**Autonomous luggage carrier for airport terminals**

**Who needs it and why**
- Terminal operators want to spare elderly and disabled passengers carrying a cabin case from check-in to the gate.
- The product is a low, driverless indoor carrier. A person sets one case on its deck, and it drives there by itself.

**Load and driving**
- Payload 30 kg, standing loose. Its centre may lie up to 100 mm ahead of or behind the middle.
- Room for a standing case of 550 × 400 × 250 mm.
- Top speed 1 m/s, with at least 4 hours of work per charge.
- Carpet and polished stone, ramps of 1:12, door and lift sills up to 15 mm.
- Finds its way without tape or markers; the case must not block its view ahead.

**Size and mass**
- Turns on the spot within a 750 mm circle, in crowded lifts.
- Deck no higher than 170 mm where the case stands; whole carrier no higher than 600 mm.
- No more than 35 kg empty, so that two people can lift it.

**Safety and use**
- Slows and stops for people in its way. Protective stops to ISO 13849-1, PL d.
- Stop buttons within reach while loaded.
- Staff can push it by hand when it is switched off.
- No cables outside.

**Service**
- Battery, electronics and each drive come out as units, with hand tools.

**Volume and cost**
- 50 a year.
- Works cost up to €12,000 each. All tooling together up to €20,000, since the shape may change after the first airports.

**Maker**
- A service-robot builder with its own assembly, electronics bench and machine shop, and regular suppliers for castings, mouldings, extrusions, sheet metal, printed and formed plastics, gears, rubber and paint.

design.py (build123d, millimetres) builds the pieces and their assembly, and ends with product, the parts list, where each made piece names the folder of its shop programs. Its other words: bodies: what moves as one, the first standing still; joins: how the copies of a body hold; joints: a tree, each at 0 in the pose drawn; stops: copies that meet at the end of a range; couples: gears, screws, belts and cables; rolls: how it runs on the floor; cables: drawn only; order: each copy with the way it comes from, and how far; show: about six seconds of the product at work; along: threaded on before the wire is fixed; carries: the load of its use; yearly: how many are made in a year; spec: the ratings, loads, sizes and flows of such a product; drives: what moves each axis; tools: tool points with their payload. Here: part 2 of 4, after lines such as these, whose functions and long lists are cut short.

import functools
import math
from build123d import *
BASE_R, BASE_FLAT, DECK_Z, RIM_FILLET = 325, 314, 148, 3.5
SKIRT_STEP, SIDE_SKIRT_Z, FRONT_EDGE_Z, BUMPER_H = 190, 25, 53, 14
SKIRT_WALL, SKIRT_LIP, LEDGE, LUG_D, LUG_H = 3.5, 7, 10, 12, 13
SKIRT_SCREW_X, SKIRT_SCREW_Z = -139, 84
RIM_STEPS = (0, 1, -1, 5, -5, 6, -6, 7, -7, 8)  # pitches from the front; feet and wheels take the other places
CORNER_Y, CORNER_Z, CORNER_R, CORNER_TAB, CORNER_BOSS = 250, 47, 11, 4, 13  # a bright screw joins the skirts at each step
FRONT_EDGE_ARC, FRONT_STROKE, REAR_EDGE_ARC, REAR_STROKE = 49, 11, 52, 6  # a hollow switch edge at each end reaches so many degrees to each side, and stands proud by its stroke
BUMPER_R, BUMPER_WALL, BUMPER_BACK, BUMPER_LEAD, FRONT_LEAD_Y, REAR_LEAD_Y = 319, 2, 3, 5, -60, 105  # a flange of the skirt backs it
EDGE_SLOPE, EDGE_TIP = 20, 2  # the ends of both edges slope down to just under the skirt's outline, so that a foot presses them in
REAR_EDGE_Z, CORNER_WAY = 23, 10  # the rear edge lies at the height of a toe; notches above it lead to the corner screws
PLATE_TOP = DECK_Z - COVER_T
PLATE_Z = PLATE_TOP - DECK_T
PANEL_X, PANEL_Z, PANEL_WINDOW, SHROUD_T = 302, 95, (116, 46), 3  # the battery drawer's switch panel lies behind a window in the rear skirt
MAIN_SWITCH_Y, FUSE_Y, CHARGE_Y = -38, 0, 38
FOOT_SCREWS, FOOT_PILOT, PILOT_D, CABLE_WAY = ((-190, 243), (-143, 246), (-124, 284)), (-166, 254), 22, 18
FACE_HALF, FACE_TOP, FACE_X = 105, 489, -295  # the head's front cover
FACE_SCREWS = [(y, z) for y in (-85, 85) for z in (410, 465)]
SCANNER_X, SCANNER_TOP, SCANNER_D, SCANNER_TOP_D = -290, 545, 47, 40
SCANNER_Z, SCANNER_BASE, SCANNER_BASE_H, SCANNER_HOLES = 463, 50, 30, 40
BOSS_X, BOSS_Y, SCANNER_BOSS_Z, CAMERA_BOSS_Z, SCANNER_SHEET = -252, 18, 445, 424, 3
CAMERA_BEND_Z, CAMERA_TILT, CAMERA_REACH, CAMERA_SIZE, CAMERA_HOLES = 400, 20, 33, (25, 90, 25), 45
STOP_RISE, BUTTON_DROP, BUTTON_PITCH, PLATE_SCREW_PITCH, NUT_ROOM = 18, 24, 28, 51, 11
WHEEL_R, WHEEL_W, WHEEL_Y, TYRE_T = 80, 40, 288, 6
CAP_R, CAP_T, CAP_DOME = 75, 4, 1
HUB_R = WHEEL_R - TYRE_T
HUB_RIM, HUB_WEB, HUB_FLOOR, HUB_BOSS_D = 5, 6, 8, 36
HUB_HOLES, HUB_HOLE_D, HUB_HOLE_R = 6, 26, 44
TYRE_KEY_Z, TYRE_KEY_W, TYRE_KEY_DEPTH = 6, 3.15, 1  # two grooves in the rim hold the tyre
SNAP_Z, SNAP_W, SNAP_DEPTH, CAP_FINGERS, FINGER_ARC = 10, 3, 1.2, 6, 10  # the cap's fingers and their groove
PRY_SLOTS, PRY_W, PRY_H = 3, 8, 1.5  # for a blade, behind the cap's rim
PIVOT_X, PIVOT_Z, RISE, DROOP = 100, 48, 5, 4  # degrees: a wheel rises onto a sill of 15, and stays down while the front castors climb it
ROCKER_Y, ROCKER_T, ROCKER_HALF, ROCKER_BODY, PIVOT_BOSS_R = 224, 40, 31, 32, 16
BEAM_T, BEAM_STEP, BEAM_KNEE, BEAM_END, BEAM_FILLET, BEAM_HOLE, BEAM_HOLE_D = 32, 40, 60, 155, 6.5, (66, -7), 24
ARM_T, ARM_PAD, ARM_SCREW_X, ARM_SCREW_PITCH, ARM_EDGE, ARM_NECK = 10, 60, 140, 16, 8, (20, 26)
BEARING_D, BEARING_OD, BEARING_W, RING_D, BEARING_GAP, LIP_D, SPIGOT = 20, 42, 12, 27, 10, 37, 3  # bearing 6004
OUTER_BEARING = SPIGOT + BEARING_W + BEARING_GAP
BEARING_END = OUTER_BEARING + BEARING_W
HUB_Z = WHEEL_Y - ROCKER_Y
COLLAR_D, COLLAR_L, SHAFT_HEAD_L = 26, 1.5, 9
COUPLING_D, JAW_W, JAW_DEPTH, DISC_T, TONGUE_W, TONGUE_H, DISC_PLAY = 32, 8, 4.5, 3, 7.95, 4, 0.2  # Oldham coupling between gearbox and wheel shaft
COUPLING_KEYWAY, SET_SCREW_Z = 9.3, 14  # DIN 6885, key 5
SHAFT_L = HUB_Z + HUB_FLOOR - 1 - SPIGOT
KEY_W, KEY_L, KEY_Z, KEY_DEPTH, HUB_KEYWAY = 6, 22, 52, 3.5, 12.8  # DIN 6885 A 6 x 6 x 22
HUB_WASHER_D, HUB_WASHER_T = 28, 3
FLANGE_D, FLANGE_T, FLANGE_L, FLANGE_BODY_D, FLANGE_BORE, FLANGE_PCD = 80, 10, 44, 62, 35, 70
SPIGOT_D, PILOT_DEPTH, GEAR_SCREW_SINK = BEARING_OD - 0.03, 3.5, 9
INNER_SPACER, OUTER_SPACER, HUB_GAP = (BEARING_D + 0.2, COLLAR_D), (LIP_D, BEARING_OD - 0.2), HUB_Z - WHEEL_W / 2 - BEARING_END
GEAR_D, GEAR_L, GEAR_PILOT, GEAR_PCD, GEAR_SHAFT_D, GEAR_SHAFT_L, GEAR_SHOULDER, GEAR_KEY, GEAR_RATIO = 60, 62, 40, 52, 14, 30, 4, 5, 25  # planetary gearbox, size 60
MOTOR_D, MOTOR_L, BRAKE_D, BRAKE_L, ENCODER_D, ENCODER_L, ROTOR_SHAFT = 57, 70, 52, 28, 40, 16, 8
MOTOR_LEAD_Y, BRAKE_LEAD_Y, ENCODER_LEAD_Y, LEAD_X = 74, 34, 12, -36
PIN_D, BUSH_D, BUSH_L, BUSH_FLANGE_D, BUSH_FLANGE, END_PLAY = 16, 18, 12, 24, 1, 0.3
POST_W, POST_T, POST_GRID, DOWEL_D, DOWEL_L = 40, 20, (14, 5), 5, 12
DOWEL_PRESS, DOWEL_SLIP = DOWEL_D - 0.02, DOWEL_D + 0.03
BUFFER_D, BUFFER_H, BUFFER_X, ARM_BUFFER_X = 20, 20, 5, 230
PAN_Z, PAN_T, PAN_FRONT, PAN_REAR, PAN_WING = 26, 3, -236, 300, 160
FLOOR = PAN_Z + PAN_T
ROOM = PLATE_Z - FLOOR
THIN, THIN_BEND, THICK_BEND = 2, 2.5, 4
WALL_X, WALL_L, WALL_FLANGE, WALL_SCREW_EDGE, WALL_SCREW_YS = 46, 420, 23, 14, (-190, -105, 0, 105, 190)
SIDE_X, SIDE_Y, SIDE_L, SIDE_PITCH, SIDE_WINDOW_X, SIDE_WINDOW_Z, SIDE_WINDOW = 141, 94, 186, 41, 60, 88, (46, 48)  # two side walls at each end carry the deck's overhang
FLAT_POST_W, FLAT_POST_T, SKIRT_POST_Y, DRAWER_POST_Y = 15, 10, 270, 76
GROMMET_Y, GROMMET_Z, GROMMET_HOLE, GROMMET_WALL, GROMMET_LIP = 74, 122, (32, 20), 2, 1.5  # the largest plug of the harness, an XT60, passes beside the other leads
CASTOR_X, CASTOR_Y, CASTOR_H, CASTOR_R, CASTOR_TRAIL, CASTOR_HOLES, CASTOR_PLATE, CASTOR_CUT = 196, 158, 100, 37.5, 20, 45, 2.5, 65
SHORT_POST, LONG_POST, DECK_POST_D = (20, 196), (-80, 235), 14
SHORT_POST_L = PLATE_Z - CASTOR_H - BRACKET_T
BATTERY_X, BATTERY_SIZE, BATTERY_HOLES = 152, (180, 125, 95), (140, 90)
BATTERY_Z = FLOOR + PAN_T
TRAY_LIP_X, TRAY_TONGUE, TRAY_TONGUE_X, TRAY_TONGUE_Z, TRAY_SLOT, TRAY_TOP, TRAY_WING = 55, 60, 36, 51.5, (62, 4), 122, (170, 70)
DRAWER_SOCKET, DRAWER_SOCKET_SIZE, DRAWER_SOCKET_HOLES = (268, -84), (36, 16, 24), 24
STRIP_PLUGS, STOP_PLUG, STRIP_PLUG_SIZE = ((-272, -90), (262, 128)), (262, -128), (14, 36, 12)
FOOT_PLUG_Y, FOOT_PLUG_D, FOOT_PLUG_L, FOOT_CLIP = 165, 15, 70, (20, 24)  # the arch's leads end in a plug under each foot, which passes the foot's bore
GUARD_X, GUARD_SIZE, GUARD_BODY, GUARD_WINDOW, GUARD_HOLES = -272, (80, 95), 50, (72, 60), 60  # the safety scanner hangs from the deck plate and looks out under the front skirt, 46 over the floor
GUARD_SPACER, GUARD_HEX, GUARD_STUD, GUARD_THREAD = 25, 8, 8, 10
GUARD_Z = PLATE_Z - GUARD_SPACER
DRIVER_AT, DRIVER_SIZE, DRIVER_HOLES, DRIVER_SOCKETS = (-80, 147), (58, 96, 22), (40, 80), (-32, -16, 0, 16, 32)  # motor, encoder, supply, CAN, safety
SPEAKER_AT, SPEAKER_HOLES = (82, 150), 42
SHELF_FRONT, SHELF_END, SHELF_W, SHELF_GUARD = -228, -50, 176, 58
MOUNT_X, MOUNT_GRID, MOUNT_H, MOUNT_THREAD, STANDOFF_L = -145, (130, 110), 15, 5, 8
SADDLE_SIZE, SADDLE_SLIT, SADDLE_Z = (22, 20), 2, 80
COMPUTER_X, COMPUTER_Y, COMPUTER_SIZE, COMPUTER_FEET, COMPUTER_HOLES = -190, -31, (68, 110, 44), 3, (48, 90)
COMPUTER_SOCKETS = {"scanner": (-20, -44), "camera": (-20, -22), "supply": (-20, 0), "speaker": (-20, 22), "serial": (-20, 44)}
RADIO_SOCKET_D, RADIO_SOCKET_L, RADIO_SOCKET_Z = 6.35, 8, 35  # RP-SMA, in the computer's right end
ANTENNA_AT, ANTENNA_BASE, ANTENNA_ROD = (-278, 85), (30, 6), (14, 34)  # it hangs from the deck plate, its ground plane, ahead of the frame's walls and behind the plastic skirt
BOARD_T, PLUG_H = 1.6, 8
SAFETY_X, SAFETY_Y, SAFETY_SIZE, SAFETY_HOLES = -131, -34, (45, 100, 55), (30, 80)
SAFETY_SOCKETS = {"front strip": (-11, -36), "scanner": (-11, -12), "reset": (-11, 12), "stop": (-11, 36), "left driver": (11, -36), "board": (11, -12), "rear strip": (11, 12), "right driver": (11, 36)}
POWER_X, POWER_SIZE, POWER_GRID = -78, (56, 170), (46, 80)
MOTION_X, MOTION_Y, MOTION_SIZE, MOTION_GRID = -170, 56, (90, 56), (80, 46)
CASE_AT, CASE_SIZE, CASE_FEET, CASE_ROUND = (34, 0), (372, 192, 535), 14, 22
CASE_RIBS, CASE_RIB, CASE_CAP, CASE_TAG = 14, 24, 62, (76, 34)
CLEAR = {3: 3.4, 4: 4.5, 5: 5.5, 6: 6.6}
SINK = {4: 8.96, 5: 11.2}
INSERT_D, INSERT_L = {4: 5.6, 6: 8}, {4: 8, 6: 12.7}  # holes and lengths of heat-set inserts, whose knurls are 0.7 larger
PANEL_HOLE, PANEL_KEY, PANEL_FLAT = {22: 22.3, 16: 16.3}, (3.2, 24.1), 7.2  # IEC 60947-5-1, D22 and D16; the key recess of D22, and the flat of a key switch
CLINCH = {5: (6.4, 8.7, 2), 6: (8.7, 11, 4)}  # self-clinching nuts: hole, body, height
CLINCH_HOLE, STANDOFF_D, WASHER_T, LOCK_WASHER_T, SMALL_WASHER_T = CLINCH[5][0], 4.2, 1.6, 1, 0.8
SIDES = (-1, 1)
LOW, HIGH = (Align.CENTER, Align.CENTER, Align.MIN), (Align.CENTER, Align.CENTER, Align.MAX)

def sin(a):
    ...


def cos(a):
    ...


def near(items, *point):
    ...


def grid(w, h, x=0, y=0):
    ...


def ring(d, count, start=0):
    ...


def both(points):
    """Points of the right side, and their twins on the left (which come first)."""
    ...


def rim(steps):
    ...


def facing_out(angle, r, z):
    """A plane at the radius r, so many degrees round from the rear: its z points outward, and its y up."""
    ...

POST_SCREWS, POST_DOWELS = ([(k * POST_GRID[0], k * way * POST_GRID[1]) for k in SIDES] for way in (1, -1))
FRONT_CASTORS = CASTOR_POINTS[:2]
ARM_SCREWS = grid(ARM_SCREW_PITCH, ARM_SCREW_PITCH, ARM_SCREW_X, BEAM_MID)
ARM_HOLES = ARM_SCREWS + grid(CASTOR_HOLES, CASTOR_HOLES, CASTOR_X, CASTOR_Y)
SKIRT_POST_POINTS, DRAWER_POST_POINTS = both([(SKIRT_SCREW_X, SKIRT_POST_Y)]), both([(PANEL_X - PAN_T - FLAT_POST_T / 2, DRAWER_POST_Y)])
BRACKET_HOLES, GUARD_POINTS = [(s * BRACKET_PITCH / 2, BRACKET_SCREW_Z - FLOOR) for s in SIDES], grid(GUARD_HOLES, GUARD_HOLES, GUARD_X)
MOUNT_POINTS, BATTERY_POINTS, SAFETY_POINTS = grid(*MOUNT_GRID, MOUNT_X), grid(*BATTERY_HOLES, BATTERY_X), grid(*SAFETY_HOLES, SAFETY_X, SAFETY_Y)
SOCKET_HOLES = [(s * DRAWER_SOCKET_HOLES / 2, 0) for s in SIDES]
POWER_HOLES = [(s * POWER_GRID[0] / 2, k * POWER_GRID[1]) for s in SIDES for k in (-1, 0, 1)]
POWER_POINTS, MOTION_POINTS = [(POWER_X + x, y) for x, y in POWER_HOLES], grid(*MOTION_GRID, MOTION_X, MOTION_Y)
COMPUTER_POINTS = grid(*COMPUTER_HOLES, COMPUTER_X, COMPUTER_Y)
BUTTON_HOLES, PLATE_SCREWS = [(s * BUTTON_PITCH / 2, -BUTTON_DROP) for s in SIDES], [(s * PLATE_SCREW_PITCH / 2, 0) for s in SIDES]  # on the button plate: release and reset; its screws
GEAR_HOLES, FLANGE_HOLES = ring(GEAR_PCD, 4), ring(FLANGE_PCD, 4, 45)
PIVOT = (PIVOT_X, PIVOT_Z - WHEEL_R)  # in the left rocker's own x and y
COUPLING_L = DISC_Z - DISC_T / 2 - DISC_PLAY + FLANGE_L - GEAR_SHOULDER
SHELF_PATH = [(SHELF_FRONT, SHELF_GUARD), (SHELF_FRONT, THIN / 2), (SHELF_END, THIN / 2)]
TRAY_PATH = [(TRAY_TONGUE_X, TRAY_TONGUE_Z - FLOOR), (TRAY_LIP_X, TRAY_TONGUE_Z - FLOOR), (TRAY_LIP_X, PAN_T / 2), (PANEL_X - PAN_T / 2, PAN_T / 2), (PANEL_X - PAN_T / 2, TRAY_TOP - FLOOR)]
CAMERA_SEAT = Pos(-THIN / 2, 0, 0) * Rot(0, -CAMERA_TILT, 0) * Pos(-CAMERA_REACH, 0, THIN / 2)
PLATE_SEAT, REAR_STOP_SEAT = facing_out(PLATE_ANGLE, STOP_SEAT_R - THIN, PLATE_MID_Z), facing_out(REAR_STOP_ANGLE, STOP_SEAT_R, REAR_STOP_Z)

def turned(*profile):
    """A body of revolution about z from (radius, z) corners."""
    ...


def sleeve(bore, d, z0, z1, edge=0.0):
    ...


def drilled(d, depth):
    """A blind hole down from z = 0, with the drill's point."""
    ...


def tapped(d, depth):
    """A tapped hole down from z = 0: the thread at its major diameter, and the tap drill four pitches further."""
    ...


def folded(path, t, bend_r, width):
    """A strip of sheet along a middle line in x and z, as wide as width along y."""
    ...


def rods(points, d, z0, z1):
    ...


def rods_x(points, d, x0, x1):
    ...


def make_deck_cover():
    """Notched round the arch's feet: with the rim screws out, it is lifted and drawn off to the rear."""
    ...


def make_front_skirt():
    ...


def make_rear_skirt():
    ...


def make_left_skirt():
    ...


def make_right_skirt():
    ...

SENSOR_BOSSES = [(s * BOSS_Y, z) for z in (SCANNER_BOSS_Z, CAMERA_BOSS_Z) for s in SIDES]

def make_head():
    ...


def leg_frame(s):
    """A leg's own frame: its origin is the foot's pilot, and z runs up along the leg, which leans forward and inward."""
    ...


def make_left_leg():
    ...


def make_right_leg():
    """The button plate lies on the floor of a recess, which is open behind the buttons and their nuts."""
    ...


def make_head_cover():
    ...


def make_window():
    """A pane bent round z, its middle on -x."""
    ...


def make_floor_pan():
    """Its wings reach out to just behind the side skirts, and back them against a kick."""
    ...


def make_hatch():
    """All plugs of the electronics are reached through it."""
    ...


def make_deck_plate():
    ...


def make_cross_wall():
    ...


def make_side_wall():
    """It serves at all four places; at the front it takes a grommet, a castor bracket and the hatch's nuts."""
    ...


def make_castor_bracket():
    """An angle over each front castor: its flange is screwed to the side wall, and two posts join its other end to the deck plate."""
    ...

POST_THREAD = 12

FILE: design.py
def post(d, length):
    with BuildPart() as p:
        add(sleeve(0, d, 0, length, 0.5))
        with Locations(Pos(0, 0, length), Rot(180, 0, 0)):
            add(tapped(5, POST_THREAD), mode=Mode.SUBTRACT)
    return p.part


def make_long_post():
    return post(DECK_POST_D, ROOM)


def make_short_post():
    return post(DECK_POST_D, SHORT_POST_L)


DOWEL_DEPTH = DOWEL_L - PAN_T + 1.5


def make_pivot_post():
    """Stands on z = 0 with the pin's hole over the origin. Two dowels in the pan set the pin, and so the wheel's axis, square to the way."""
    with BuildPart() as p:
        Box(POST_W, POST_T, ROOM, align=LOW)
        with BuildSketch(Plane.XZ):
            with Locations((0, PIVOT_Z - FLOOR)):
                Circle(PIN_D / 2)  # 16 H7
        extrude(amount=POST_T, both=True, mode=Mode.SUBTRACT)
        chamfer(p.edges().filter_by(GeomType.CIRCLE), 0.5)
        with Locations(*[Pos(x, y, ROOM) for x, y in POST_SCREWS], *[Pos(x, y, 0) * Rot(180, 0, 0) for x, y in POST_SCREWS]):
            add(tapped(5, POST_THREAD), mode=Mode.SUBTRACT)
        with Locations(*[Pos(x, y, 0) * Rot(180, 0, 0) for x, y in POST_DOWELS]):
            add(drilled(DOWEL_PRESS, DOWEL_DEPTH), mode=Mode.SUBTRACT)
    return p.part


def make_flat_post():
    """A deck post with a tapped cross hole, for a side skirt or the battery drawer."""
    with BuildPart() as p:
        Box(FLAT_POST_W, FLAT_POST_T, ROOM, align=LOW)
        with BuildSketch(Plane.XZ):
            with Locations((0, SKIRT_SCREW_Z - FLOOR)):
                Circle(4 / 2)
        extrude(amount=FLAT_POST_T, both=True, mode=Mode.SUBTRACT)
        with Locations(Pos(0, 0, ROOM), Rot(180, 0, 0)):
            add(tapped(5, POST_THREAD), mode=Mode.SUBTRACT)
    return p.part


def make_battery_tray():
    """A drawer with the battery and, in its rear wall, main switch, fuse and charge socket. With the rear skirt off, one plug pulled and two screws undone from behind, it slides out."""
    half, tongue, (wings, wing_z) = BATTERY_SIZE[1] / 2, TRAY_TONGUE / 2, TRAY_WING
    with BuildPart() as p:
        add(folded(TRAY_PATH, PAN_T, THICK_BEND, wings))
        with BuildSketch():
            edge = [(TRAY_TONGUE_X, tongue - 3), (TRAY_TONGUE_X + 5, tongue), (TRAY_LIP_X + 10, tongue), (TRAY_LIP_X + 20, half), (PANEL_X, half), (PANEL_X, wings), (TRAY_TONGUE_X, wings)]
            for s in SIDES:  # the tongue and the shoulders are pointed, and lead the drawer in
                Polygon(*[(x, s * y) for x, y in edge[::s]], align=None)
        extrude(amount=wing_z - FLOOR, mode=Mode.SUBTRACT)
        fillet([e for e in p.edges().filter_by(Axis.X) if e.center().Z > wing_z - FLOOR - 1], 5)
        add(rods_x([(MAIN_SWITCH_Y, PANEL_Z - FLOOR)], PANEL_HOLE[22], PANEL_X - PAN_T, PANEL_X), mode=Mode.SUBTRACT)
        add(rods_x([(y, PANEL_Z - FLOOR) for y in (FUSE_Y, CHARGE_Y)], PANEL_HOLE[16], PANEL_X - PAN_T, PANEL_X), mode=Mode.SUBTRACT)
        add(rods_x([(s * DRAWER_POST_Y, SKIRT_SCREW_Z - FLOOR) for s in SIDES], CLEAR[5], PANEL_X - PAN_T, PANEL_X), mode=Mode.SUBTRACT)
        with Locations(*[Pos(x, y, 0) * Rot(180, 0, 0) for x, y in BATTERY_POINTS]):
            CounterSinkHole(CLEAR[4] / 2, SINK[4] / 2, PAN_T + 1, counter_sink_angle=90)
    return p.part


def make_electronics_shelf():
    """Carries computer, safety controller and both boards. Unplugged through the hatch, with the front skirt and the safety scanner off and four screws undone from below, it slides out."""
    with BuildPart() as p:
        add(folded(SHELF_PATH, THIN, THIN_BEND, SHELF_W))
        fillet(p.edges().filter_by(Axis.X).group_by(Axis.Z)[-1] + p.edges().filter_by(Axis.Z).group_by(Axis.X)[-1], 5)
        add(rods(MOUNT_POINTS + COMPUTER_POINTS + SAFETY_POINTS, CLEAR[4], 0, THIN) + rods(POWER_POINTS + MOTION_POINTS, STANDOFF_D, 0, THIN), mode=Mode.SUBTRACT)
    return p.part


BOARD_CORNER, BOARD_HOLE = 3, 3.2


def board(size, holes):
    with BuildPart() as p:
        with BuildSketch():
            RectangleRounded(*size, BOARD_CORNER)
            with Locations(*holes):
                Circle(BOARD_HOLE / 2, mode=Mode.SUBTRACT)
        extrude(amount=BOARD_T)
    return p.part


def make_power_board():
    return board(POWER_SIZE, POWER_HOLES)


def make_motion_board():
    return board(MOTION_SIZE, grid(*MOTION_GRID))


# ---------------------------------------------------------------- drive module

def rocker_outline():
    """The left rocker from outside: the bearings' block, the pivot's boss behind and below it, and a beam for the castor arm."""
    (x, y), top = PIVOT, CASTOR_H - WHEEL_R
    run, rise = x - ROCKER_BODY, -ROCKER_HALF - y
    lean = math.degrees(math.atan2(rise, run) + math.asin(PIVOT_BOSS_R / math.hypot(run, rise)))
    back, under = (x + PIVOT_BOSS_R, y), (x - PIVOT_BOSS_R * sin(lean), y - PIVOT_BOSS_R * cos(lean))
    corners = {(ROCKER_BODY, -ROCKER_HALF): 20, (-ROCKER_BODY, -ROCKER_HALF): 6, (-ROCKER_BODY, ROCKER_HALF): 6, (ROCKER_BODY, ROCKER_HALF): 10,
               (BEAM_KNEE, top): 20, (BEAM_END, top): 1, (BEAM_END, 0): 1, (back[0], 0): BEAM_FILLET}
    with BuildSketch() as s:
        with BuildLine():
            Polyline(under, *corners, back)
            ThreePointArc(back, (x, y - PIVOT_BOSS_R), under)
        make_face()
        for corner, r in corners.items():
            fillet(near(s.vertices(), *corner), r)
    return s.sketch


@functools.cache
def make_left_rocker():
    with BuildPart() as p:
        extrude(rocker_outline(), ROCKER_T, dir=(0, 0, 1))
        with Locations((BEAM_STEP, 0, BEAM_T)):  # room for the pivot's washer and screw behind the tyre
            Box(2 * WHEEL_R, 2 * WHEEL_R, ROCKER_T, align=(Align.MIN, Align.CENTER, Align.MIN), mode=Mode.SUBTRACT)
        add(turned((0, 0), (BEARING_OD / 2 + 0.5, 0), (BEARING_OD / 2, 0.5), (BEARING_OD / 2, BEARING_END), (LIP_D / 2, BEARING_END), (LIP_D / 2, ROCKER_T), (0, ROCKER_T)), mode=Mode.SUBTRACT)  # 42 H7
        with Locations(PIVOT):
            add(turned((0, 0), (BUSH_D / 2 + 0.5, 0), (BUSH_D / 2, 0.5), (BUSH_D / 2, BEAM_T - 0.5), (BUSH_D / 2 + 0.5, BEAM_T), (0, BEAM_T)), mode=Mode.SUBTRACT)  # 18 H7
        add(rods(FLANGE_HOLES, CLEAR[5], 0, ROCKER_T) + rods([BEAM_HOLE], BEAM_HOLE_D, 0, ROCKER_T), mode=Mode.SUBTRACT)
        with Locations(*[Pos(x, 0, y - ROCKER_Y) * Rot(-90, 0, 0) for x, y in ARM_SCREWS]):
            Cylinder(CLEAR[6] / 2, CASTOR_H - WHEEL_R, align=LOW, mode=Mode.SUBTRACT)
    return p.part


def make_right_rocker():
    return mirror(make_left_rocker(), Plane.XZ)


def make_castor_arm():
    """Reaches from the rocker's beam to the rear castor, and on under its buffer. Drawn for the right side; on the left it is turned over."""
    outer, heel, half, tail = ROCKER_Y + BEAM_T, ARM_SCREW_X - ARM_SCREW_PITCH / 2 - ARM_EDGE, ARM_PAD / 2, ARM_BUFFER_X + BUFFER_D / 2 + 5
    toe = 2 * ARM_SCREW_X - heel
    corners = {(heel, outer): 6, (toe, outer): 6, (toe, outer - ARM_NECK[0]): 15, (tail, CASTOR_Y + BUFFER_D): 10, (tail, CASTOR_Y - half): 15, (CASTOR_X - half, CASTOR_Y - half): 6, (heel, outer - ARM_NECK[1]): 6}
    with BuildPart() as p:
        with BuildSketch() as s:
            Polygon(*list(corners)[::-1], align=None)
            for corner, r in corners.items():
                fillet(near(s.vertices(), *corner), r)
        extrude(amount=ARM_T)
        add(rods(ARM_HOLES, 6, 0, ARM_T), mode=Mode.SUBTRACT)
    return p.part


def make_motor_flange():
    """Carries the gearbox on the rocker; its spigot holds the bearings' outer rings in."""
    spigot = SPIGOT_D / 2
    with BuildPart() as p:
        add(turned((FLANGE_BORE / 2, -FLANGE_L + PILOT_DEPTH), (GEAR_PILOT / 2, -FLANGE_L + PILOT_DEPTH), (GEAR_PILOT / 2, -FLANGE_L + 0.5), (GEAR_PILOT / 2 + 0.5, -FLANGE_L), (FLANGE_BODY_D / 2, -FLANGE_L),
                   (FLANGE_BODY_D / 2, -FLANGE_T), (FLANGE_D / 2, -FLANGE_T), (FLANGE_D / 2, 0), (spigot, 0), (spigot, SPIGOT - 0.5), (spigot - 0.5, SPIGOT),
                   (LIP_D / 2, SPIGOT), (LIP_D / 2, 0), (FLANGE_BORE / 2, 0)))
        with Locations(*GEAR_HOLES):
            CounterBoreHole(CLEAR[5] / 2, 9 / 2, GEAR_SCREW_SINK, FLANGE_L)
        add(rods(FLANGE_HOLES, 5, -FLANGE_T, 0), mode=Mode.SUBTRACT)
    return p.part


JOURNAL_D, HUB_SEAT_D = BEARING_D + 0.01, BEARING_D - 0.015  # ground: k6 under the bearings, g6 under the hub
JOURNAL_L, SHAFT_THREAD = BEARING_END - SPIGOT, 15


def make_wheel_shaft():
    """Its slotted head is one half of the coupling."""
    head, collar, journal, seat = COUPLING_D / 2, COLLAR_D / 2, JOURNAL_D / 2, HUB_SEAT_D / 2
    with BuildPart() as p:
        add(turned((0, -SHAFT_HEAD_L), (head - 0.5, -SHAFT_HEAD_L), (head, -SHAFT_HEAD_L + 0.5), (head, -COLLAR_L), (collar, -COLLAR_L), (collar, 0), (journal, 0), (journal, JOURNAL_L),
                   (seat, JOURNAL_L + 1), (seat, SHAFT_L - 1), (seat - 1, SHAFT_L), (0, SHAFT_L)))
        with Locations((0, 0, SHAFT_L)):
            add(tapped(6, SHAFT_THREAD), mode=Mode.SUBTRACT)
        with BuildSketch(Plane.YZ.offset(BEARING_D / 2 - KEY_DEPTH)):
            with Locations((0, KEY_Z)):
                SlotOverall(KEY_L, KEY_W, rotation=90)
        extrude(amount=KEY_W, mode=Mode.SUBTRACT)
        with Locations((0, 0, -SHAFT_HEAD_L)):
            Box(2 * COUPLING_D, JAW_W, JAW_DEPTH, align=LOW, mode=Mode.SUBTRACT)
    return p.part


def make_coupling_hub():
    """Keyed on the gearbox's shaft, against its shoulder; a set screw bears on the key."""
    bore, r = GEAR_SHAFT_D / 2, COUPLING_D / 2
    with BuildPart() as p:
        add(turned((bore + 0.5, 0), (r - 0.5, 0), (r, 0.5), (r, COUPLING_L - 0.5), (r - 0.5, COUPLING_L), (bore, COUPLING_L), (bore, 0.5)))  # bore 14 H7
        Box(COUPLING_KEYWAY, GEAR_KEY, COUPLING_L, align=(Align.MIN, Align.CENTER, Align.MIN), mode=Mode.SUBTRACT)
        add(rods_x([(0, SET_SCREW_Z)], 4, 0, r), mode=Mode.SUBTRACT)
        with Locations((0, 0, COUPLING_L)):
            Box(JAW_W, 2 * COUPLING_D, JAW_DEPTH, align=HIGH, mode=Mode.SUBTRACT)
    return p.part


def make_coupling_disc():
    """Its crossed tongues slide, greased, in both slots, and take up any offset between the two shafts."""
    with BuildPart() as p:
        Box(COUPLING_D + 2, TONGUE_W, DISC_T / 2 + TONGUE_H, align=LOW)
        Box(TONGUE_W, COUPLING_D + 2, DISC_T / 2 + TONGUE_H, align=HIGH)
        Box(COUPLING_D + 2, COUPLING_D + 2, DISC_T)
        Cylinder(COUPLING_D / 2, DISC_T + 2 * TONGUE_H, mode=Mode.INTERSECT)
    return p.part


HUB_INSIDE = HUB_R - HUB_RIM


def tyre_keys():
    return [sleeve(2 * (HUB_R - TYRE_KEY_DEPTH), 2 * HUB_R + 1, s * TYRE_KEY_Z - TYRE_KEY_W / 2, s * TYRE_KEY_Z + TYRE_KEY_W / 2) for s in SIDES]


def make_wheel_hub():
    half, bore = WHEEL_W / 2, BEARING_D / 2
    with BuildPart() as p:
        add(turned((bore + 0.5, -half), (HUB_R, -half), (HUB_R, half), (HUB_INSIDE + 1, half), (HUB_INSIDE, half - 1),
                   (HUB_INSIDE, HUB_FLOOR), (bore, HUB_FLOOR), (bore, 0.5 - half)))  # bore 20 H7
        add(sleeve(2 * HUB_INSIDE - 1, 2 * (HUB_INSIDE + SNAP_DEPTH), SNAP_Z, SNAP_Z + SNAP_W), mode=Mode.SUBTRACT)
        add(tyre_keys(), mode=Mode.SUBTRACT)
        add(sleeve(HUB_BOSS_D, 2 * HUB_INSIDE, -half, HUB_FLOOR - HUB_WEB), mode=Mode.SUBTRACT)
        add(rods(ring(2 * HUB_HOLE_R, HUB_HOLES, 30), HUB_HOLE_D, -half, half), mode=Mode.SUBTRACT)
        Box(HUB_KEYWAY, KEY_W, 2 * WHEEL_W, align=(Align.MIN, Align.CENTER, Align.CENTER), mode=Mode.SUBTRACT)
    return p.part


def make_tyre():
    with BuildPart() as p:
        add(sleeve(2 * HUB_R, 2 * WHEEL_R, -WHEEL_W / 2, WHEEL_W / 2))
        fillet([e for e in p.edges().filter_by(GeomType.CIRCLE) if e.radius > WHEEL_R - 1], 4)
        add(tyre_keys())
    return p.part


def make_wheel_cap():
    """A plain white disc."""
    seat, finger, barb = WHEEL_W / 2, HUB_INSIDE - 0.15, SNAP_Z + SNAP_W + 0.1
    with BuildPart() as p:
        with BuildSketch(Plane.XZ) as section:
            with BuildLine():
                Polyline((0, seat + CAP_T + CAP_DOME), (0, seat + 2.2), (HUB_INSIDE + 1, seat + 2.2), (HUB_INSIDE + 1, seat), (CAP_R, seat), (CAP_R, seat + CAP_T))
                TangentArc((0, seat + CAP_T + CAP_DOME), (CAP_R, seat + CAP_T), tangent=(1, 0))
            make_face()
            fillet(near(section.vertices(), CAP_R, seat + CAP_T), 2.5)
        revolve(axis=Axis.Z)
        for k in range(CAP_FINGERS):  # they snap into the groove of the hub's rim, and a ramp of 45 degrees lets them be prised out
            with BuildSketch(Plane.XZ.rotated((0, 0, 360 * k / CAP_FINGERS - FINGER_ARC / 2))):
                Polygon((finger - 1.2, seat + 2.5), (finger - 1.2, SNAP_Z + 0.3), (finger - 0.3, SNAP_Z + 0.3), (finger + 0.8, barb - 1.2), (finger + 0.8, barb - 0.8), (finger, barb), (finger, seat + 2.5), align=None)
            revolve(axis=Axis.Z, revolution_arc=FINGER_ARC)
        with Locations((0, 0, seat)), PolarLocations(CAP_R, PRY_SLOTS, 180 / CAP_FINGERS):
            Box(2 * (CAP_R - HUB_INSIDE), PRY_W, PRY_H, align=LOW, mode=Mode.SUBTRACT)
    return p.part


def make_hub_washer():
    return sleeve(CLEAR[6], HUB_WASHER_D, 0, HUB_WASHER_T, 0.3)


def make_inner_spacer():
    return sleeve(*INNER_SPACER, 0, BEARING_GAP, 0.3)


def make_hub_spacer():
    """Between the hub and the outer bearing's inner ring."""
    return sleeve(*INNER_SPACER, 0, HUB_GAP, 0.3)


def make_outer_spacer():
    return sleeve(*OUTER_SPACER, 0, BEARING_GAP, 0.3)


PIN_PRESS, PIN_FIT, PIN_HEAD_D, PIN_HEAD_T = PIN_D + 0.04, PIN_D - 0.04, 20, 3
PIN_L = POST_T + BEAM_T + 2 * (BUSH_FLANGE + END_PLAY)


def make_pivot_pin():
    """A stub axle, pressed into its post up to the head at z = 0. The rocker slides onto it from outside; a washer on its end leaves the end play."""
    head, press, run = PIN_HEAD_D / 2, PIN_PRESS / 2, PIN_FIT / 2
    with BuildPart() as p:
        add(turned((0, -PIN_HEAD_T), (head - 0.5, -PIN_HEAD_T), (head, 0.5 - PIN_HEAD_T), (head, 0), (press, 0), (press, POST_T - 1), (run, POST_T), (run, PIN_L - 0.8), (run - 0.8, PIN_L), (0, PIN_L)))
        with Locations((0, 0, PIN_L)):
            add(tapped(6, SHAFT_THREAD), mode=Mode.SUBTRACT)
    return p.part


# ---------------------------------------------------------------- bought units

MOTOR_END = -GEAR_L - MOTOR_L
BRAKE_END = MOTOR_END - BRAKE_L
GEAR_FACE_Y = ROCKER_Y - FLANGE_L


def lead_outlet(y, size):
    """The plug of a lead on the front of the gearmotor."""
    return Solid.make_box(20, size, size, Plane((LEAD_X, -size / 2, y - GEAR_FACE_Y - size / 2)))


def make_gearbox():
    with BuildPart() as p:
        pilot = GEAR_PILOT / 2 - 0.01
        add(turned((10.05, 3), (pilot - 0.5, 3), (pilot, 2.5), (pilot, 0), (GEAR_D / 2, 0), (GEAR_D / 2, -GEAR_L), (ROTOR_SHAFT / 2 + 0.5, -GEAR_L), (ROTOR_SHAFT / 2 + 0.5, -54), (23, -54), (23, -16), (10.05, -16)))
        add(rods(GEAR_HOLES, 5, -12, 0), mode=Mode.SUBTRACT)
    return p.part


def make_gearbox_output():
    shaft = GEAR_SHAFT_D / 2 - 0.01
    with BuildPart() as p:
        add(turned((0, GEAR_SHAFT_L), (shaft - 1, GEAR_SHAFT_L), (shaft, GEAR_SHAFT_L - 1), (shaft, GEAR_SHOULDER), (10, GEAR_SHOULDER), (10, -16.1), (22.5, -16.1), (22.5, -53.9), (ROTOR_SHAFT / 2 + 0.5, -53.9), (ROTOR_SHAFT / 2 + 0.5, -38), (0, -38)))
        with BuildSketch(Plane.YZ):
            with Locations((0, GEAR_SHAFT_L - 12)):
                SlotOverall(20, GEAR_KEY - 0.02, rotation=90)
        extrude(amount=GEAR_SHAFT_D / 2 + 2)
    return p.part


def make_motor_stator():
    bore = ROTOR_SHAFT / 2 + 0.03
    with BuildPart() as p:
        add(turned((bore, -GEAR_L), (MOTOR_D / 2, -GEAR_L), (MOTOR_D / 2, MOTOR_END), (bore, MOTOR_END), (bore, MOTOR_END + 9.9), (14.5, MOTOR_END + 9.9), (14.5, -GEAR_L - 9.9), (bore, -GEAR_L - 9.9)))
        add(lead_outlet(MOTOR_LEAD_Y, 16))
    return p.part


def make_motor_rotor():
    shaft, end = ROTOR_SHAFT / 2, BRAKE_END - ENCODER_L + 5
    return turned((0, -39), (shaft, -39), (shaft, -GEAR_L - 10), (14, -GEAR_L - 10), (14, MOTOR_END + 10), (shaft, MOTOR_END + 10), (shaft, MOTOR_END - 5), (19, MOTOR_END - 5), (19, MOTOR_END - 9), (shaft, MOTOR_END - 9), (shaft, end), (0, end))


def make_brake():
    with BuildPart() as p:
        add(turned((20, MOTOR_END), (BRAKE_D / 2, MOTOR_END), (BRAKE_D / 2, BRAKE_END), (5, BRAKE_END), (5, MOTOR_END - 9.2), (20, MOTOR_END - 9.2)))
        add(lead_outlet(BRAKE_LEAD_Y, 8))
    return p.part


def make_encoder():
    with BuildPart() as p:
        add(turned((5, BRAKE_END), (ENCODER_D / 2, BRAKE_END), (ENCODER_D / 2, BRAKE_END - ENCODER_L), (0, BRAKE_END - ENCODER_L), (0, BRAKE_END - ENCODER_L + 4), (5, BRAKE_END - ENCODER_L + 4)))
        add(lead_outlet(ENCODER_LEAD_Y, 10))
    return p.part


def make_castor_plate():
    with BuildPart() as p:
        with BuildSketch():
            RectangleRounded(60, 60, 6)
        extrude(amount=-CASTOR_PLATE)
        add(sleeve(12.1, 48, -14, -CASTOR_PLATE))
        add(rods(grid(CASTOR_HOLES, CASTOR_HOLES), CLEAR[6], -CASTOR_PLATE, 0), mode=Mode.SUBTRACT)
    return p.part


def make_castor_fork():
    axle = CASTOR_R - CASTOR_H
    with BuildPart() as p:
        add(turned((0, -CASTOR_PLATE - 0.5), (6, -CASTOR_PLATE - 0.5), (6, -14.05), (24, -14.05), (24, -20), (0, -20)))
        with BuildSketch(Plane.XZ):
            Polygon((-20, -19), (-20, -28), (CASTOR_TRAIL - 10, axle - 10), (CASTOR_TRAIL + 14, axle), (20, -19), align=None)
            with Locations((CASTOR_TRAIL, axle)):
                Circle(15)
                Circle(4.05, mode=Mode.SUBTRACT)
        extrude(amount=6, both=True)
    return p.part


def make_castor_wheels():
    """Twin wheels on one axle, along z."""
    with BuildPart() as p:
        add(turned((0, 0), (4, 0), (4, 6.1), (12, 6.1), (12, 7), (CASTOR_R, 7), (CASTOR_R, 23), (CASTOR_R - 8, 23), (CASTOR_R - 10, 19), (10, 19), (8, 23), (0, 23)))
        fillet([e for e in p.edges().filter_by(GeomType.CIRCLE) if e.radius > CASTOR_R - 1], 3)
        mirror(about=Plane.XY)
    return p.part


def make_scanner():
    height = SCANNER_TOP - SCANNER_Z
    with BuildPart() as p:
        with BuildSketch():
            RectangleRounded(SCANNER_BASE, SCANNER_BASE, 4)
        extrude(amount=SCANNER_BASE_H)
        add(turned((0, SCANNER_BASE_H), (SCANNER_D / 2, SCANNER_BASE_H), (SCANNER_D / 2, height - 40), (SCANNER_TOP_D / 2, height), (0, height)))
        fillet(p.edges().sort_by(Axis.Z)[-1], 1.5)
        add(rods(grid(SCANNER_HOLES, SCANNER_HOLES), 3, 0, 8), mode=Mode.SUBTRACT)
    return p.part


def make_safety_scanner():
    """It hangs from its base at z = 0; the cone under its body is its window."""
    (w, h), (wide, narrow) = GUARD_SIZE, GUARD_WINDOW
    with BuildPart() as p:
        with BuildSketch():
            RectangleRounded(w, w, 10)
        extrude(amount=-GUARD_BODY)
        add(turned((0, -GUARD_BODY), (wide / 2, -GUARD_BODY), (narrow / 2, 6 - h), (narrow / 2, -h), (0, -h)))
        add(rods(grid(GUARD_HOLES, GUARD_HOLES), 5, -GUARD_THREAD, 0), mode=Mode.SUBTRACT)
    return p.part


def make_hexagon_spacer():
    with BuildPart() as p:
        with BuildSketch():
            RegularPolygon(GUARD_HEX / 2, 6, major_radius=False)
        extrude(amount=GUARD_SPACER)
        Cylinder(5 / 2, GUARD_STUD, align=HIGH)
        add(rods([(0, 0)], 5, GUARD_SPACER - GUARD_THREAD, GUARD_SPACER), mode=Mode.SUBTRACT)
    return p.part


def make_depth_camera():
    with BuildPart() as p:
        Box(*CAMERA_SIZE, align=LOW)
        fillet(p.edges().filter_by(Axis.X), 6)
        add(rods_x([(y, CAMERA_SIZE[2] / 2) for y in (-28, 0, 28)], 12, -CAMERA_SIZE[0] / 2, 1 - CAMERA_SIZE[0] / 2), mode=Mode.SUBTRACT)
        add(rods([(0, s * CAMERA_HOLES / 2) for s in SIDES], 3, 0, 6), mode=Mode.SUBTRACT)
    return p.part


BATTERY_PLUS, BATTERY_MINUS, BATTERY_CHARGE, BATTERY_AUX = (35, 119), (-45, 119), (CHARGE_Y, PANEL_Z), (-20, 66)
TERMINAL_X = BATTERY_X + BATTERY_SIZE[0] / 2 + 8


def make_battery():
    with BuildPart() as p:
        Box(*BATTERY_SIZE, align=LOW)
        fillet(p.edges().filter_by(Axis.Y), 3)
        add(rods_x([(y, z - BATTERY_Z) for y, z in (BATTERY_PLUS, BATTERY_MINUS, BATTERY_CHARGE, BATTERY_AUX)], 9, 0, TERMINAL_X - BATTERY_X))
        add(rods(grid(*BATTERY_HOLES), 4, 0, 9), mode=Mode.SUBTRACT)
    return p.part

def make_drawer_socket():
    w, d, h = DRAWER_SOCKET_SIZE
    with BuildPart() as p:
        Box(w, d, h, align=LOW)
        chamfer(p.edges().filter_by(Axis.Z).group_by(Axis.X)[-1], 3)  # its key
        with Locations((0, 0, h)):
            Box(w - 4, d - 6, 2, align=HIGH, mode=Mode.SUBTRACT)
        add(rods(SOCKET_HOLES, 4, 0, 8), mode=Mode.SUBTRACT)
    return p.part


def make_strip_plug():
    with BuildPart() as p:
        Box(*STRIP_PLUG_SIZE, align=LOW)
        fillet(p.edges().filter_by(Axis.Y).group_by(Axis.Z)[-1], 4)
    return p.part


def make_foot_plug():
    """Plug and coupler along y, in a clip that is stuck down on z = 0."""
    axis = PLATE_Z - GROMMET_Z
    with BuildPart() as p:
        with Locations((0, 0, axis)):
            Cylinder(FOOT_PLUG_D / 2, FOOT_PLUG_L, rotation=(90, 0, 0))
        Box(*FOOT_CLIP, axis + 3, align=LOW)
    return p.part


def make_safety_controller():
    with BuildPart() as p:
        Box(*SAFETY_SIZE, align=LOW)
        chamfer(p.edges().group_by(Axis.Z)[-1], 1.5)
        with Locations(*[(x, y, SAFETY_SIZE[2]) for x, y in SAFETY_SOCKETS.values()]):
            Box(12, 20, 4, align=LOW)  # coded plug-in terminals
        add(rods(grid(*SAFETY_HOLES), 4, 0, 8), mode=Mode.SUBTRACT)
    return p.part


def make_motor_driver():
    with BuildPart() as p:
        Box(*DRIVER_SIZE, align=LOW)
        chamfer(p.edges().group_by(Axis.Z)[-1], 2)
        with Locations(*[(0, y, DRIVER_SIZE[2]) for y in DRIVER_SOCKETS]):
            Box(22, 11, 6, align=LOW)
        add(rods(grid(*DRIVER_HOLES), 4, 0, 8), mode=Mode.SUBTRACT)
    return p.part


def make_computer():
    top = COMPUTER_FEET + COMPUTER_SIZE[2]
    with BuildPart() as p:
        with Locations((0, 0, COMPUTER_FEET)):
            Box(*COMPUTER_SIZE, align=LOW)
        fillet(p.edges().filter_by(Axis.Z), 5)
        with Locations(*[(14, 8 * k, top) for k in range(-6, 7)]):
            Box(44, 5, 8, align=HIGH, mode=Mode.SUBTRACT)  # cooling fins
        with Locations(*[(x, y, top) for x, y in COMPUTER_SOCKETS.values()]):
            Box(12, 14, 4, align=LOW)
        with Locations((0, COMPUTER_SIZE[1] / 2, RADIO_SOCKET_Z)):
            Cylinder(RADIO_SOCKET_D / 2, RADIO_SOCKET_L, rotation=(-90, 0, 0), align=LOW)
        add(rods(grid(*COMPUTER_HOLES), 9, 0, COMPUTER_FEET))
        add(rods(grid(*COMPUTER_HOLES), 4, 0, 8), mode=Mode.SUBTRACT)
    return p.part


def make_antenna():
    """A stub on a round base that is stuck down on z = 0."""
    with BuildPart() as p:
        for d, height in (ANTENNA_BASE, ANTENNA_ROD):
            Cylinder(d / 2, height, align=LOW)
        fillet(p.edges().sort_by(Axis.Z)[-1], 4)
    return p.part


SPEAKER_H = 24


def make_speaker():
    with BuildPart() as p:
        with BuildSketch():
            RectangleRounded(SPEAKER_HOLES + 10, SPEAKER_HOLES + 10, 5)
        extrude(amount=6)
        add(turned((0, 6), (23, 6), (14, 16), (14, SPEAKER_H), (0, SPEAKER_H)))
        Cone(21, 6, 8, align=LOW, mode=Mode.SUBTRACT)
        add(rods(grid(SPEAKER_HOLES, SPEAKER_HOLES), 4, 0, 6), mode=Mode.SUBTRACT)
    return p.part


def panel_part(d, depth, *front):
    """A threaded barrel behind z = 0 with a block of terminals at its end, and what shows in front."""
    return turned((0, -depth), (d / 2 - 1.5, -depth), (d / 2 - 1.5, -14), (d / 2, -14), (d / 2, 0), (d / 2 + 3, 0), (d / 2 + 3, 2), *front, (0, front[-1][1]))


SWITCH_DEPTH, FUSE_DEPTH, CHARGE_DEPTH, BUTTON_DEPTH, STOP_DEPTH = 40, 42, 22, 30, 28


def make_main_switch():
    return panel_part(22, SWITCH_DEPTH, (9, 2), (9, 4))


def make_fuse_holder():
    return panel_part(16, FUSE_DEPTH, (8, 2), (7, 12))


def make_charge_socket():
    return panel_part(16, CHARGE_DEPTH, (8, 2), (8, 8), (6.5, 8), (6.5, 1))


def make_push_button():
    return panel_part(16, BUTTON_DEPTH, (6, 2), (6, 4))


def make_key_switch():
    """Without its key; a flat on its barrel keeps it from turning."""
    with BuildPart() as p:
        add(panel_part(16, BUTTON_DEPTH, (8, 2), (8, 5)))
        with Locations((0, 0.2 - PANEL_FLAT, 0)):
            Box(16, 4, BUTTON_DEPTH, align=(Align.CENTER, Align.MAX, Align.MAX), mode=Mode.SUBTRACT)
        Box(1.6, 7, 5, align=LOW, mode=Mode.SUBTRACT)  # its keyway
    return p.part


def make_stop_button():
    with BuildPart() as p:
        add(panel_part(22, STOP_DEPTH, (9, 2), (9, 8), (20, 9), (20, 14), (16, 18), (8, 20)))
        Box(12.5, PANEL_KEY[0] - 0.2, 1.8, align=(Align.MAX, Align.CENTER, Align.MAX))  # its key
    return p.part


def ring_nut(d):
    with BuildPart() as p:
        add(sleeve(d, d + 8, 0, 5, 0.5))
        add(rods(ring(d + 9, 12), 3, 0, 5), mode=Mode.SUBTRACT)
    return p.part


def edge_form(arc, stroke, half, wall=0.0):
    """A switch edge's outside, with a slope at each end. With wall: the room inside."""
    with BuildPart() as p:
        with BuildSketch(Plane.XZ.rotated((0, 0, -half))) as section:
            with Locations((wall - BASE_R - stroke, wall)):
                Rectangle(BASE_R + stroke - BUMPER_R - 2 * wall, BUMPER_H - 2 * wall, align=Align.MIN)
            fillet(section.vertices().group_by(Axis.X)[0], 6 - wall)
        revolve(axis=Axis.Z, revolution_arc=2 * half)
        for s in SIDES:
            split(bisect_by=facing_out(180 + s * (arc + EDGE_SLOPE), (BASE_R - EDGE_TIP) * cos(EDGE_SLOPE) - wall, 0), keep=Keep.BOTTOM)
    return p.part


def switch_edge(arc, stroke):
    """A hollow rubber profile with closed, sloping ends, bent round z with its middle on -x."""
    with BuildPart() as p:
        add(edge_form(arc, stroke, arc))
        add(edge_form(arc, stroke, arc - 0.5, BUMPER_WALL), mode=Mode.SUBTRACT)
    return p.part


def make_bumper_strip():
    return switch_edge(FRONT_EDGE_ARC, FRONT_STROKE)


def make_rear_bumper_strip():
    return switch_edge(REAR_EDGE_ARC, REAR_STROKE)


def buffer(d, height, thread):
    """A rubber buffer with a tapped plate at z = 0."""
    with BuildPart() as p:
        add(sleeve(0, d, 0, height, 0.5))
        add(rods([(0, 0)], thread, 0, 7), mode=Mode.SUBTRACT)
    return p.part


def make_shelf_mount():
    with BuildPart() as p:
        add(sleeve(0, 15, 0, MOUNT_H))
        add(rods([(0, 0)], 4, 0, MOUNT_THREAD) + rods([(0, 0)], 4, MOUNT_H - MOUNT_THREAD, MOUNT_H), mode=Mode.SUBTRACT)
    return p.part


def make_grommet():
    """In a wall that lies from x = 0 to its thickness."""
    w, h = GROMMET_HOLE
    with BuildPart() as p:
        for x, length, more in ((-GROMMET_LIP, GROMMET_LIP, 2 * GROMMET_LIP), (0, THIN, 0), (THIN, GROMMET_LIP, 2 * GROMMET_LIP)):
            with BuildSketch(Plane.YZ.offset(x)):
                SlotOverall(w + more, h + more)
                SlotOverall(w - 2 * GROMMET_WALL, h - 2 * GROMMET_WALL, mode=Mode.SUBTRACT)
            extrude(amount=length)
    return p.part


def make_wire_saddle():
    """Stuck down on z = 0; the cables are pressed in through its slit, and run along y."""
    w, h = SADDLE_SIZE
    with BuildPart() as p:
        Box(w, w, 2, align=LOW)
        with BuildSketch(Plane.XZ):
            with Locations((0, h / 2)):
                RectangleRounded(w, h, 3)
                RectangleRounded(w - 3, h - 3, 1.5, mode=Mode.SUBTRACT)
                Rectangle(SADDLE_SLIT, h, align=(Align.CENTER, Align.MIN), mode=Mode.SUBTRACT)
        extrude(amount=2.5, both=True)
    return p.part


def make_pivot_bush():
    return turned((PIN_D / 2, -BUSH_FLANGE), (BUSH_FLANGE_D / 2, -BUSH_FLANGE), (BUSH_FLANGE_D / 2, 0), (BUSH_D / 2, 0), (BUSH_D / 2, BUSH_L - BUSH_FLANGE), (PIN_D / 2, BUSH_L - BUSH_FLANGE))


def make_key():
    with BuildPart() as p:
        with BuildSketch(Plane.YZ):
            SlotOverall(KEY_L, KEY_W, rotation=90)
        extrude(amount=KEY_W)
    return p.part


def make_suitcase():
    """The load: a ribbed aluminium cabin case on two wheels and two feet, with riveted corner caps, two locks and a label frame."""
    w, d, h = CASE_SIZE
    top = CASE_FEET + h
    with BuildPart() as corners:
        with Locations(*[(x, y, top) for x, y in grid(w, d)]):
            Box(2 * CASE_CAP, 2 * CASE_CAP, 2 * CASE_CAP)
        fillet(corners.edges(), 25)
    with BuildPart() as caps:
        with Locations((0, 0, CASE_FEET)):
            Box(w + 2, d + 2, h + 1, align=LOW)
        fillet(caps.edges(), CASE_ROUND + 1)
        add(corners.part, mode=Mode.INTERSECT)
    with BuildPart() as p:
        with Locations((0, 0, CASE_FEET)):
            Box(w, d, h, align=LOW)
        fillet(p.edges(), CASE_ROUND)
        with BuildSketch(Plane.XY.offset(CASE_FEET + 8)):
            with Locations(*[(CASE_RIB * (k - (CASE_RIBS - 1) / 2), s * (d / 2 + 1.5)) for k in range(CASE_RIBS) for s in SIDES]):
                Circle(4)
        extrude(amount=h - 16, mode=Mode.SUBTRACT)
        add(caps.part)
        add(rods_x([(s * (d / 2 - 42), top - 42) for s in SIDES], 7, -w / 2 - 2.5, w / 2 + 2.5))
        with BuildSketch(Plane.XZ.offset(d / 2 - 3)):
            with Locations((0, top - 45)):
                RectangleRounded(*CASE_TAG, 6)
                RectangleRounded(CASE_TAG[0] - 10, CASE_TAG[1] - 10, 2, mode=Mode.SUBTRACT)
        extrude(amount=6)
        with BuildSketch(Plane.XZ):
            with Locations((0, CASE_FEET + h / 2)):
                RectangleRounded(w + 5, h + 5, 24)
        extrude(amount=16, both=True)
        with Locations(*[(-w / 2 + 14, s * (d / 2 - 22), 0) for s in SIDES]):
            Box(24, 26, 50, align=LOW)
        with Locations(*[(w / 2 - 28, s * (d / 2 - 13), 30) for s in SIDES]):
            Cylinder(30, 24, rotation=(90, 0, 0))
        with Locations(*[(-w / 2, -8, CASE_FEET + h / 2 + s * 150) for s in SIDES]):
            Box(18, 62, 44)
            Box(26, 26, 30)
        for place in (Pos(-w / 2, CASE_FEET + h / 2) * Rot(0, 0, 90), Pos(0, CASE_FEET + h)):
            with BuildSketch(Plane.XZ.offset(-22)):
                with Locations(place):
                    Trapezoid(200, 34, 45, align=(Align.CENTER, Align.MIN))
                    Trapezoid(170, 24, 45, align=(Align.CENTER, Align.MIN), mode=Mode.SUBTRACT)
            extrude(amount=22)
        with BuildSketch(Plane.XY.offset(CASE_FEET + 12)):
            RectangleRounded(w - 12, d - 12, 24)
        extrude(amount=h - 24, mode=Mode.SUBTRACT)
    return p.part


# ---------------------------------------------------------------- standard parts

HEX_KEY = {3: 2.5, 4: 3, 5: 4, 6: 5}
SMALL_KEY = {3: 2, 4: 2.5, 5: 3, 6: 4}


def screw(d, length, head, key, top, socket):
    with BuildPart() as p:
        add(turned((0, -length), (d / 2 - 0.5, -length), (d / 2, -length + 0.5), *head, (0, top)))
        with BuildSketch(Plane.XY.offset(top)):
            RegularPolygon(key / 2, 6, major_radius=False)
        extrude(amount=-socket, mode=Mode.SUBTRACT)
    return p.part


@functools.cache
def cap_screw(d, length):
    r = {3: 5.5, 4: 7, 5: 8.5, 6: 10}[d] / 2
    return screw(d, length, [(d / 2, 0), (r, 0), (r, 0.9 * d), (r - 0.1 * d, d)], HEX_KEY[d], d, 0.55 * d)


@functools.cache
def button_screw(d, length):
    r, h = {3: 5.7, 4: 7.6, 5: 9.5, 6: 10.5}[d] / 2, 0.55 * d
    return screw(d, length, [(d / 2, 0), (r, 0), (r, 0.15 * h), (0.9 * r, 0.4 * h), (0.7 * r, 0.75 * h), (0.45 * r, h)], SMALL_KEY[d], h, 0.6 * h)


@functools.cache
def sunk_screw(d, length):
    return screw(d, length, [(d / 2, (d - SINK[d]) / 2), (SINK[d] / 2, 0)], SMALL_KEY[d], 0, 0.4 * d)


def make_clinch_nut(d):
    hole, body, height = CLINCH[d]
    return turned((d / 2, -0.9), (hole / 2, -0.9), (hole / 2, 0), (body / 2, 0), (body / 2, height), (d / 2, height))


def make_set_screw():
    return screw(4, 6, [(2, 0)], 2, 0, 2.3)


# ---------------------------------------------------------------- places

FLIP = Rot(180, 0, 0)
MODULES, PIVOTS = ([Plane((x, s * ROCKER_Y, z), x_dir=(1, 0, 0), z_dir=(0, s, 0)).location for s in SIDES] for x, z in ((0, WHEEL_R), (PIVOT_X, PIVOT_Z)))
BRACKETS = [Pos(x, 0, FLOOR) * Rot(0, 0, math.copysign(90, y)) for x, y in FRONT_CASTORS]
WALLS = [Rot(0, 0, a) * Pos(-WALL_X, 0, FLOOR) for a in (0, 180)]
SIDE_WALLS = [Pos(x, y, FLOOR) * Rot(0, 0, math.copysign(90, -y)) for x, y in grid(2 * SIDE_X, 2 * SIDE_Y)]
GROMMETS = [place * Pos(0, y, GROMMET_Z - FLOOR) for walls, ys in ((WALLS, (-GROMMET_Y, GROMMET_Y)), (SIDE_WALLS[:2], (0,))) for place in walls for y in ys]
CAMERA_BRACKET_AT = Pos(BOSS_X - SCANNER_SHEET, 0, CAMERA_BEND_Z)
CAMERA_AT = CAMERA_BRACKET_AT * CAMERA_SEAT
SADDLES = [Pos(SIDE_X, s * (SIDE_Y - THIN), SADDLE_Z) * Rot(90 * s, 0, 0) * Rot(0, 0, 90) for s in SIDES]
PLATE_AT = PLATE_SEAT.location
STOP_SEATS, BUTTON_SEATS = [PLATE_AT * Pos(0, STOP_RISE, THIN), REAR_STOP_SEAT.location], [PLATE_AT * Pos(x, y, THIN) for x, y in BUTTON_HOLES]
PIN_END, HUB_END, COUPLING_Z = BEAM_T + BUSH_FLANGE + END_PLAY, HUB_Z + HUB_FLOOR, GEAR_SHOULDER - FLANGE_L


def on_modules(*places):
    return [module * place for module in MODULES for place in places]


def on_pivots(*places):
    return [pivot * place for pivot in PIVOTS for place in places]


def down(points, z):
    """Places for screws that go in from above, and for all that stands upright."""
    return [Pos(x, y, z) for x, y in points]


def up(points, z):
    return [Pos(x, y, z) * FLIP for x, y in points]


def along_x(points, x, way):
    """Places whose z points toward way on the x axis."""
    return [Pos(x, y, z) * Rot(0, 90 * way, 0) for y, z in points]


def on_corners(out):
    return [place for way in SIDES for place in along_x([(s * CORNER_Y, CORNER_Z) for s in SIDES], way * (SKIRT_STEP + out), way)]


def on_brackets(y, way):
    """Places on the brackets' screws at a distance y from the middle, whose z points outward (1) or inward (-1)."""
    return [bracket * place for bracket in BRACKETS for place in along_x(BRACKET_HOLES, y, way)]


def on_panel(y):
    return along_x([(y, PANEL_Z)], PANEL_X, 1)[0]


if __name__ == "__main__":
    flange, shaft, hub, tyre, cap = make_motor_flange(), make_wheel_shaft(), make_wheel_hub(), make_tyre(), make_wheel_cap()
    gearbox, output, stator, rotor, brake, encoder = make_gearbox(), make_gearbox_output(), make_motor_stator(), make_motor_rotor(), make_brake(), make_encoder()
    inner_ring, outer_ring = sleeve(BEARING_D, RING_D, 0, BEARING_W), sleeve(RING_D + 0.1, BEARING_OD, 0, BEARING_W, 0.3)
    inner_spacer, outer_spacer, hub_spacer, key, hub_washer = make_inner_spacer(), make_outer_spacer(), make_hub_spacer(), make_key(), make_hub_washer()
    coupling_hub, coupling_disc, set_screw = make_coupling_hub(), make_coupling_disc(), make_set_screw()
    bush, pin, dowel, arm, rubber_buffer = make_pivot_bush(), make_pivot_pin(), sleeve(0, DOWEL_D, 0, DOWEL_L, 0.5), make_castor_arm(), buffer(BUFFER_D, BUFFER_H, 5)
    wall, side_wall, bracket = make_cross_wall(), make_side_wall(), make_castor_bracket()
    pivot_post, flat_post, long_post, short_post = make_pivot_post(), make_flat_post(), make_long_post(), make_short_post()
    castor_plate, castor_fork, castor_wheels = make_castor_plate(), make_castor_fork(), make_castor_wheels()
    clinch_nut, castor_nut, grommet, saddle, mount, standoff = make_clinch_nut(5), make_clinch_nut(6), make_grommet(), make_wire_saddle(), make_shelf_mount(), sleeve(3, STANDOFF_D, 0, STANDOFF_L)
    driver, strip_plug, foot_plug, spacer = make_motor_driver(), make_strip_plug(), make_foot_plug(), make_hexagon_spacer()
    stop_button, large_nut, small_nut = make_stop_button(), ring_nut(22), ring_nut(16)
    insert_m4, insert_m6 = (sleeve(d, INSERT_D[d], -INSERT_L[d], 0) for d in (4, 6))
    lock_washer_m5, lock_washer_m6 = sleeve(5.3, 9, 0, LOCK_WASHER_T), sleeve(6.4, 10, 0, LOCK_WASHER_T)
    large_washer, small_washer = sleeve(6.4, 18, 0, WASHER_T), sleeve(4.3, 9, 0, SMALL_WASHER_T)
    bearings, gearmotors = on_modules(Pos(0, 0, SPIGOT), Pos(0, 0, OUTER_BEARING)), on_modules(Pos(0, 0, -FLANGE_L))
    behind_plate, behind_skirt, behind_panel = (Pos(0, 0, -t) * FLIP for t in (THIN, SKIRT_WALL, PAN_T))
    drawer_screws = [(y, SKIRT_SCREW_Z) for _, y in DRAWER_POST_POINTS]
    assembly = Compound(children=[
        Pos(0, 0, PAN_Z) * make_floor_pan(),  # Floor pan-1
        Pos(0, 0, PLATE_Z) * make_deck_plate(),  # Deck plate-1
        Pos(0, 0, PLATE_Z) * make_hatch(),  # Hatch-1
        Pos(0, 0, 0) * make_deck_cover(),  # Deck cover-1
        Pos(0, 0, 0) * make_front_skirt(),  # Front skirt-1
        Pos(0, 0, 0) * make_rear_skirt(),  # Rear skirt-1
        Pos(0, 0, 0) * make_left_skirt(),  # Left skirt-1
        Pos(0, 0, 0) * make_right_skirt(),  # Right skirt-1
        Pos(0, 0, FRONT_EDGE_Z) * make_bumper_strip(),  # Bumper strip-1
        Pos(0, 0, REAR_EDGE_Z) * Rot(0, 0, 180) * make_rear_bumper_strip(),  # Rear bumper strip-1
        *[place * strip_plug for place in up(STRIP_PLUGS, PLATE_Z)],  # Strip plug
        Pos(*STOP_PLUG, PLATE_Z) * FLIP * strip_plug,  # Stop plug-1
        *[place * foot_plug for place in up(both([(-SIDE_X, FOOT_PLUG_Y)]), PLATE_Z)],  # Foot plug
        Pos(*ANTENNA_AT, PLATE_Z) * FLIP * make_antenna(),  # Antenna-1
        Pos(GUARD_X, 0, GUARD_Z) * make_safety_scanner(),  # Safety scanner-1
        *[place * spacer for place in down(GUARD_POINTS, GUARD_Z)],  # Hexagon spacer
        *[place * sunk_screw(5, 12) for place in down(GUARD_POINTS, PLATE_TOP)],  # Safety scanner screw
        *[place * insert_m4 for place in down(rim(RIM_STEPS), PLATE_Z)],  # Skirt insert
        *[place * button_screw(4, 16) for place in down(rim(RIM_STEPS), DECK_Z)],  # Rim screw
        *[place * insert_m6 for place in on_corners(0)],  # Corner insert
        *[place * large_washer for place in on_corners(CORNER_TAB)],  # Corner washer
        *[place * button_screw(6, 16) for place in on_corners(CORNER_TAB + WASHER_T)],  # Corner screw
        *[Pos(SKIRT_SCREW_X, s * (SKIRT_POST_Y + FLAT_POST_T / 2 + 4), SKIRT_SCREW_Z) * Rot(-90 * s, 0, 0) * cap_screw(4, 12) for s in SIDES],  # Skirt screw

        leg_frame(-1) * make_left_leg(),  # Left leg-1
        leg_frame(1) * make_right_leg(),  # Right leg-1
        Pos(0, 0, 0) * make_head(),  # Head-1
        Pos(0, 0, 0) * make_head_cover(),  # Head cover-1
        Pos(0, 0, 0) * make_window(),  # Window-1
        *[place * insert_m6 for place in up(both(FOOT_SCREWS), PLATE_TOP)],  # Foot insert
        *[place * cap_screw(6, 16) for place in up(both(FOOT_SCREWS), PLATE_Z)],  # Foot screw
        *[place * insert_m4 for place in along_x(FACE_SCREWS, FACE_X, 1)],  # Cover insert
        *[place * cap_screw(4, 12) for place in along_x(FACE_SCREWS, FACE_X + 5, 1)],  # Cover screw
        *[place * insert_m4 for place in along_x(SENSOR_BOSSES, BOSS_X, -1)],  # Sensor insert
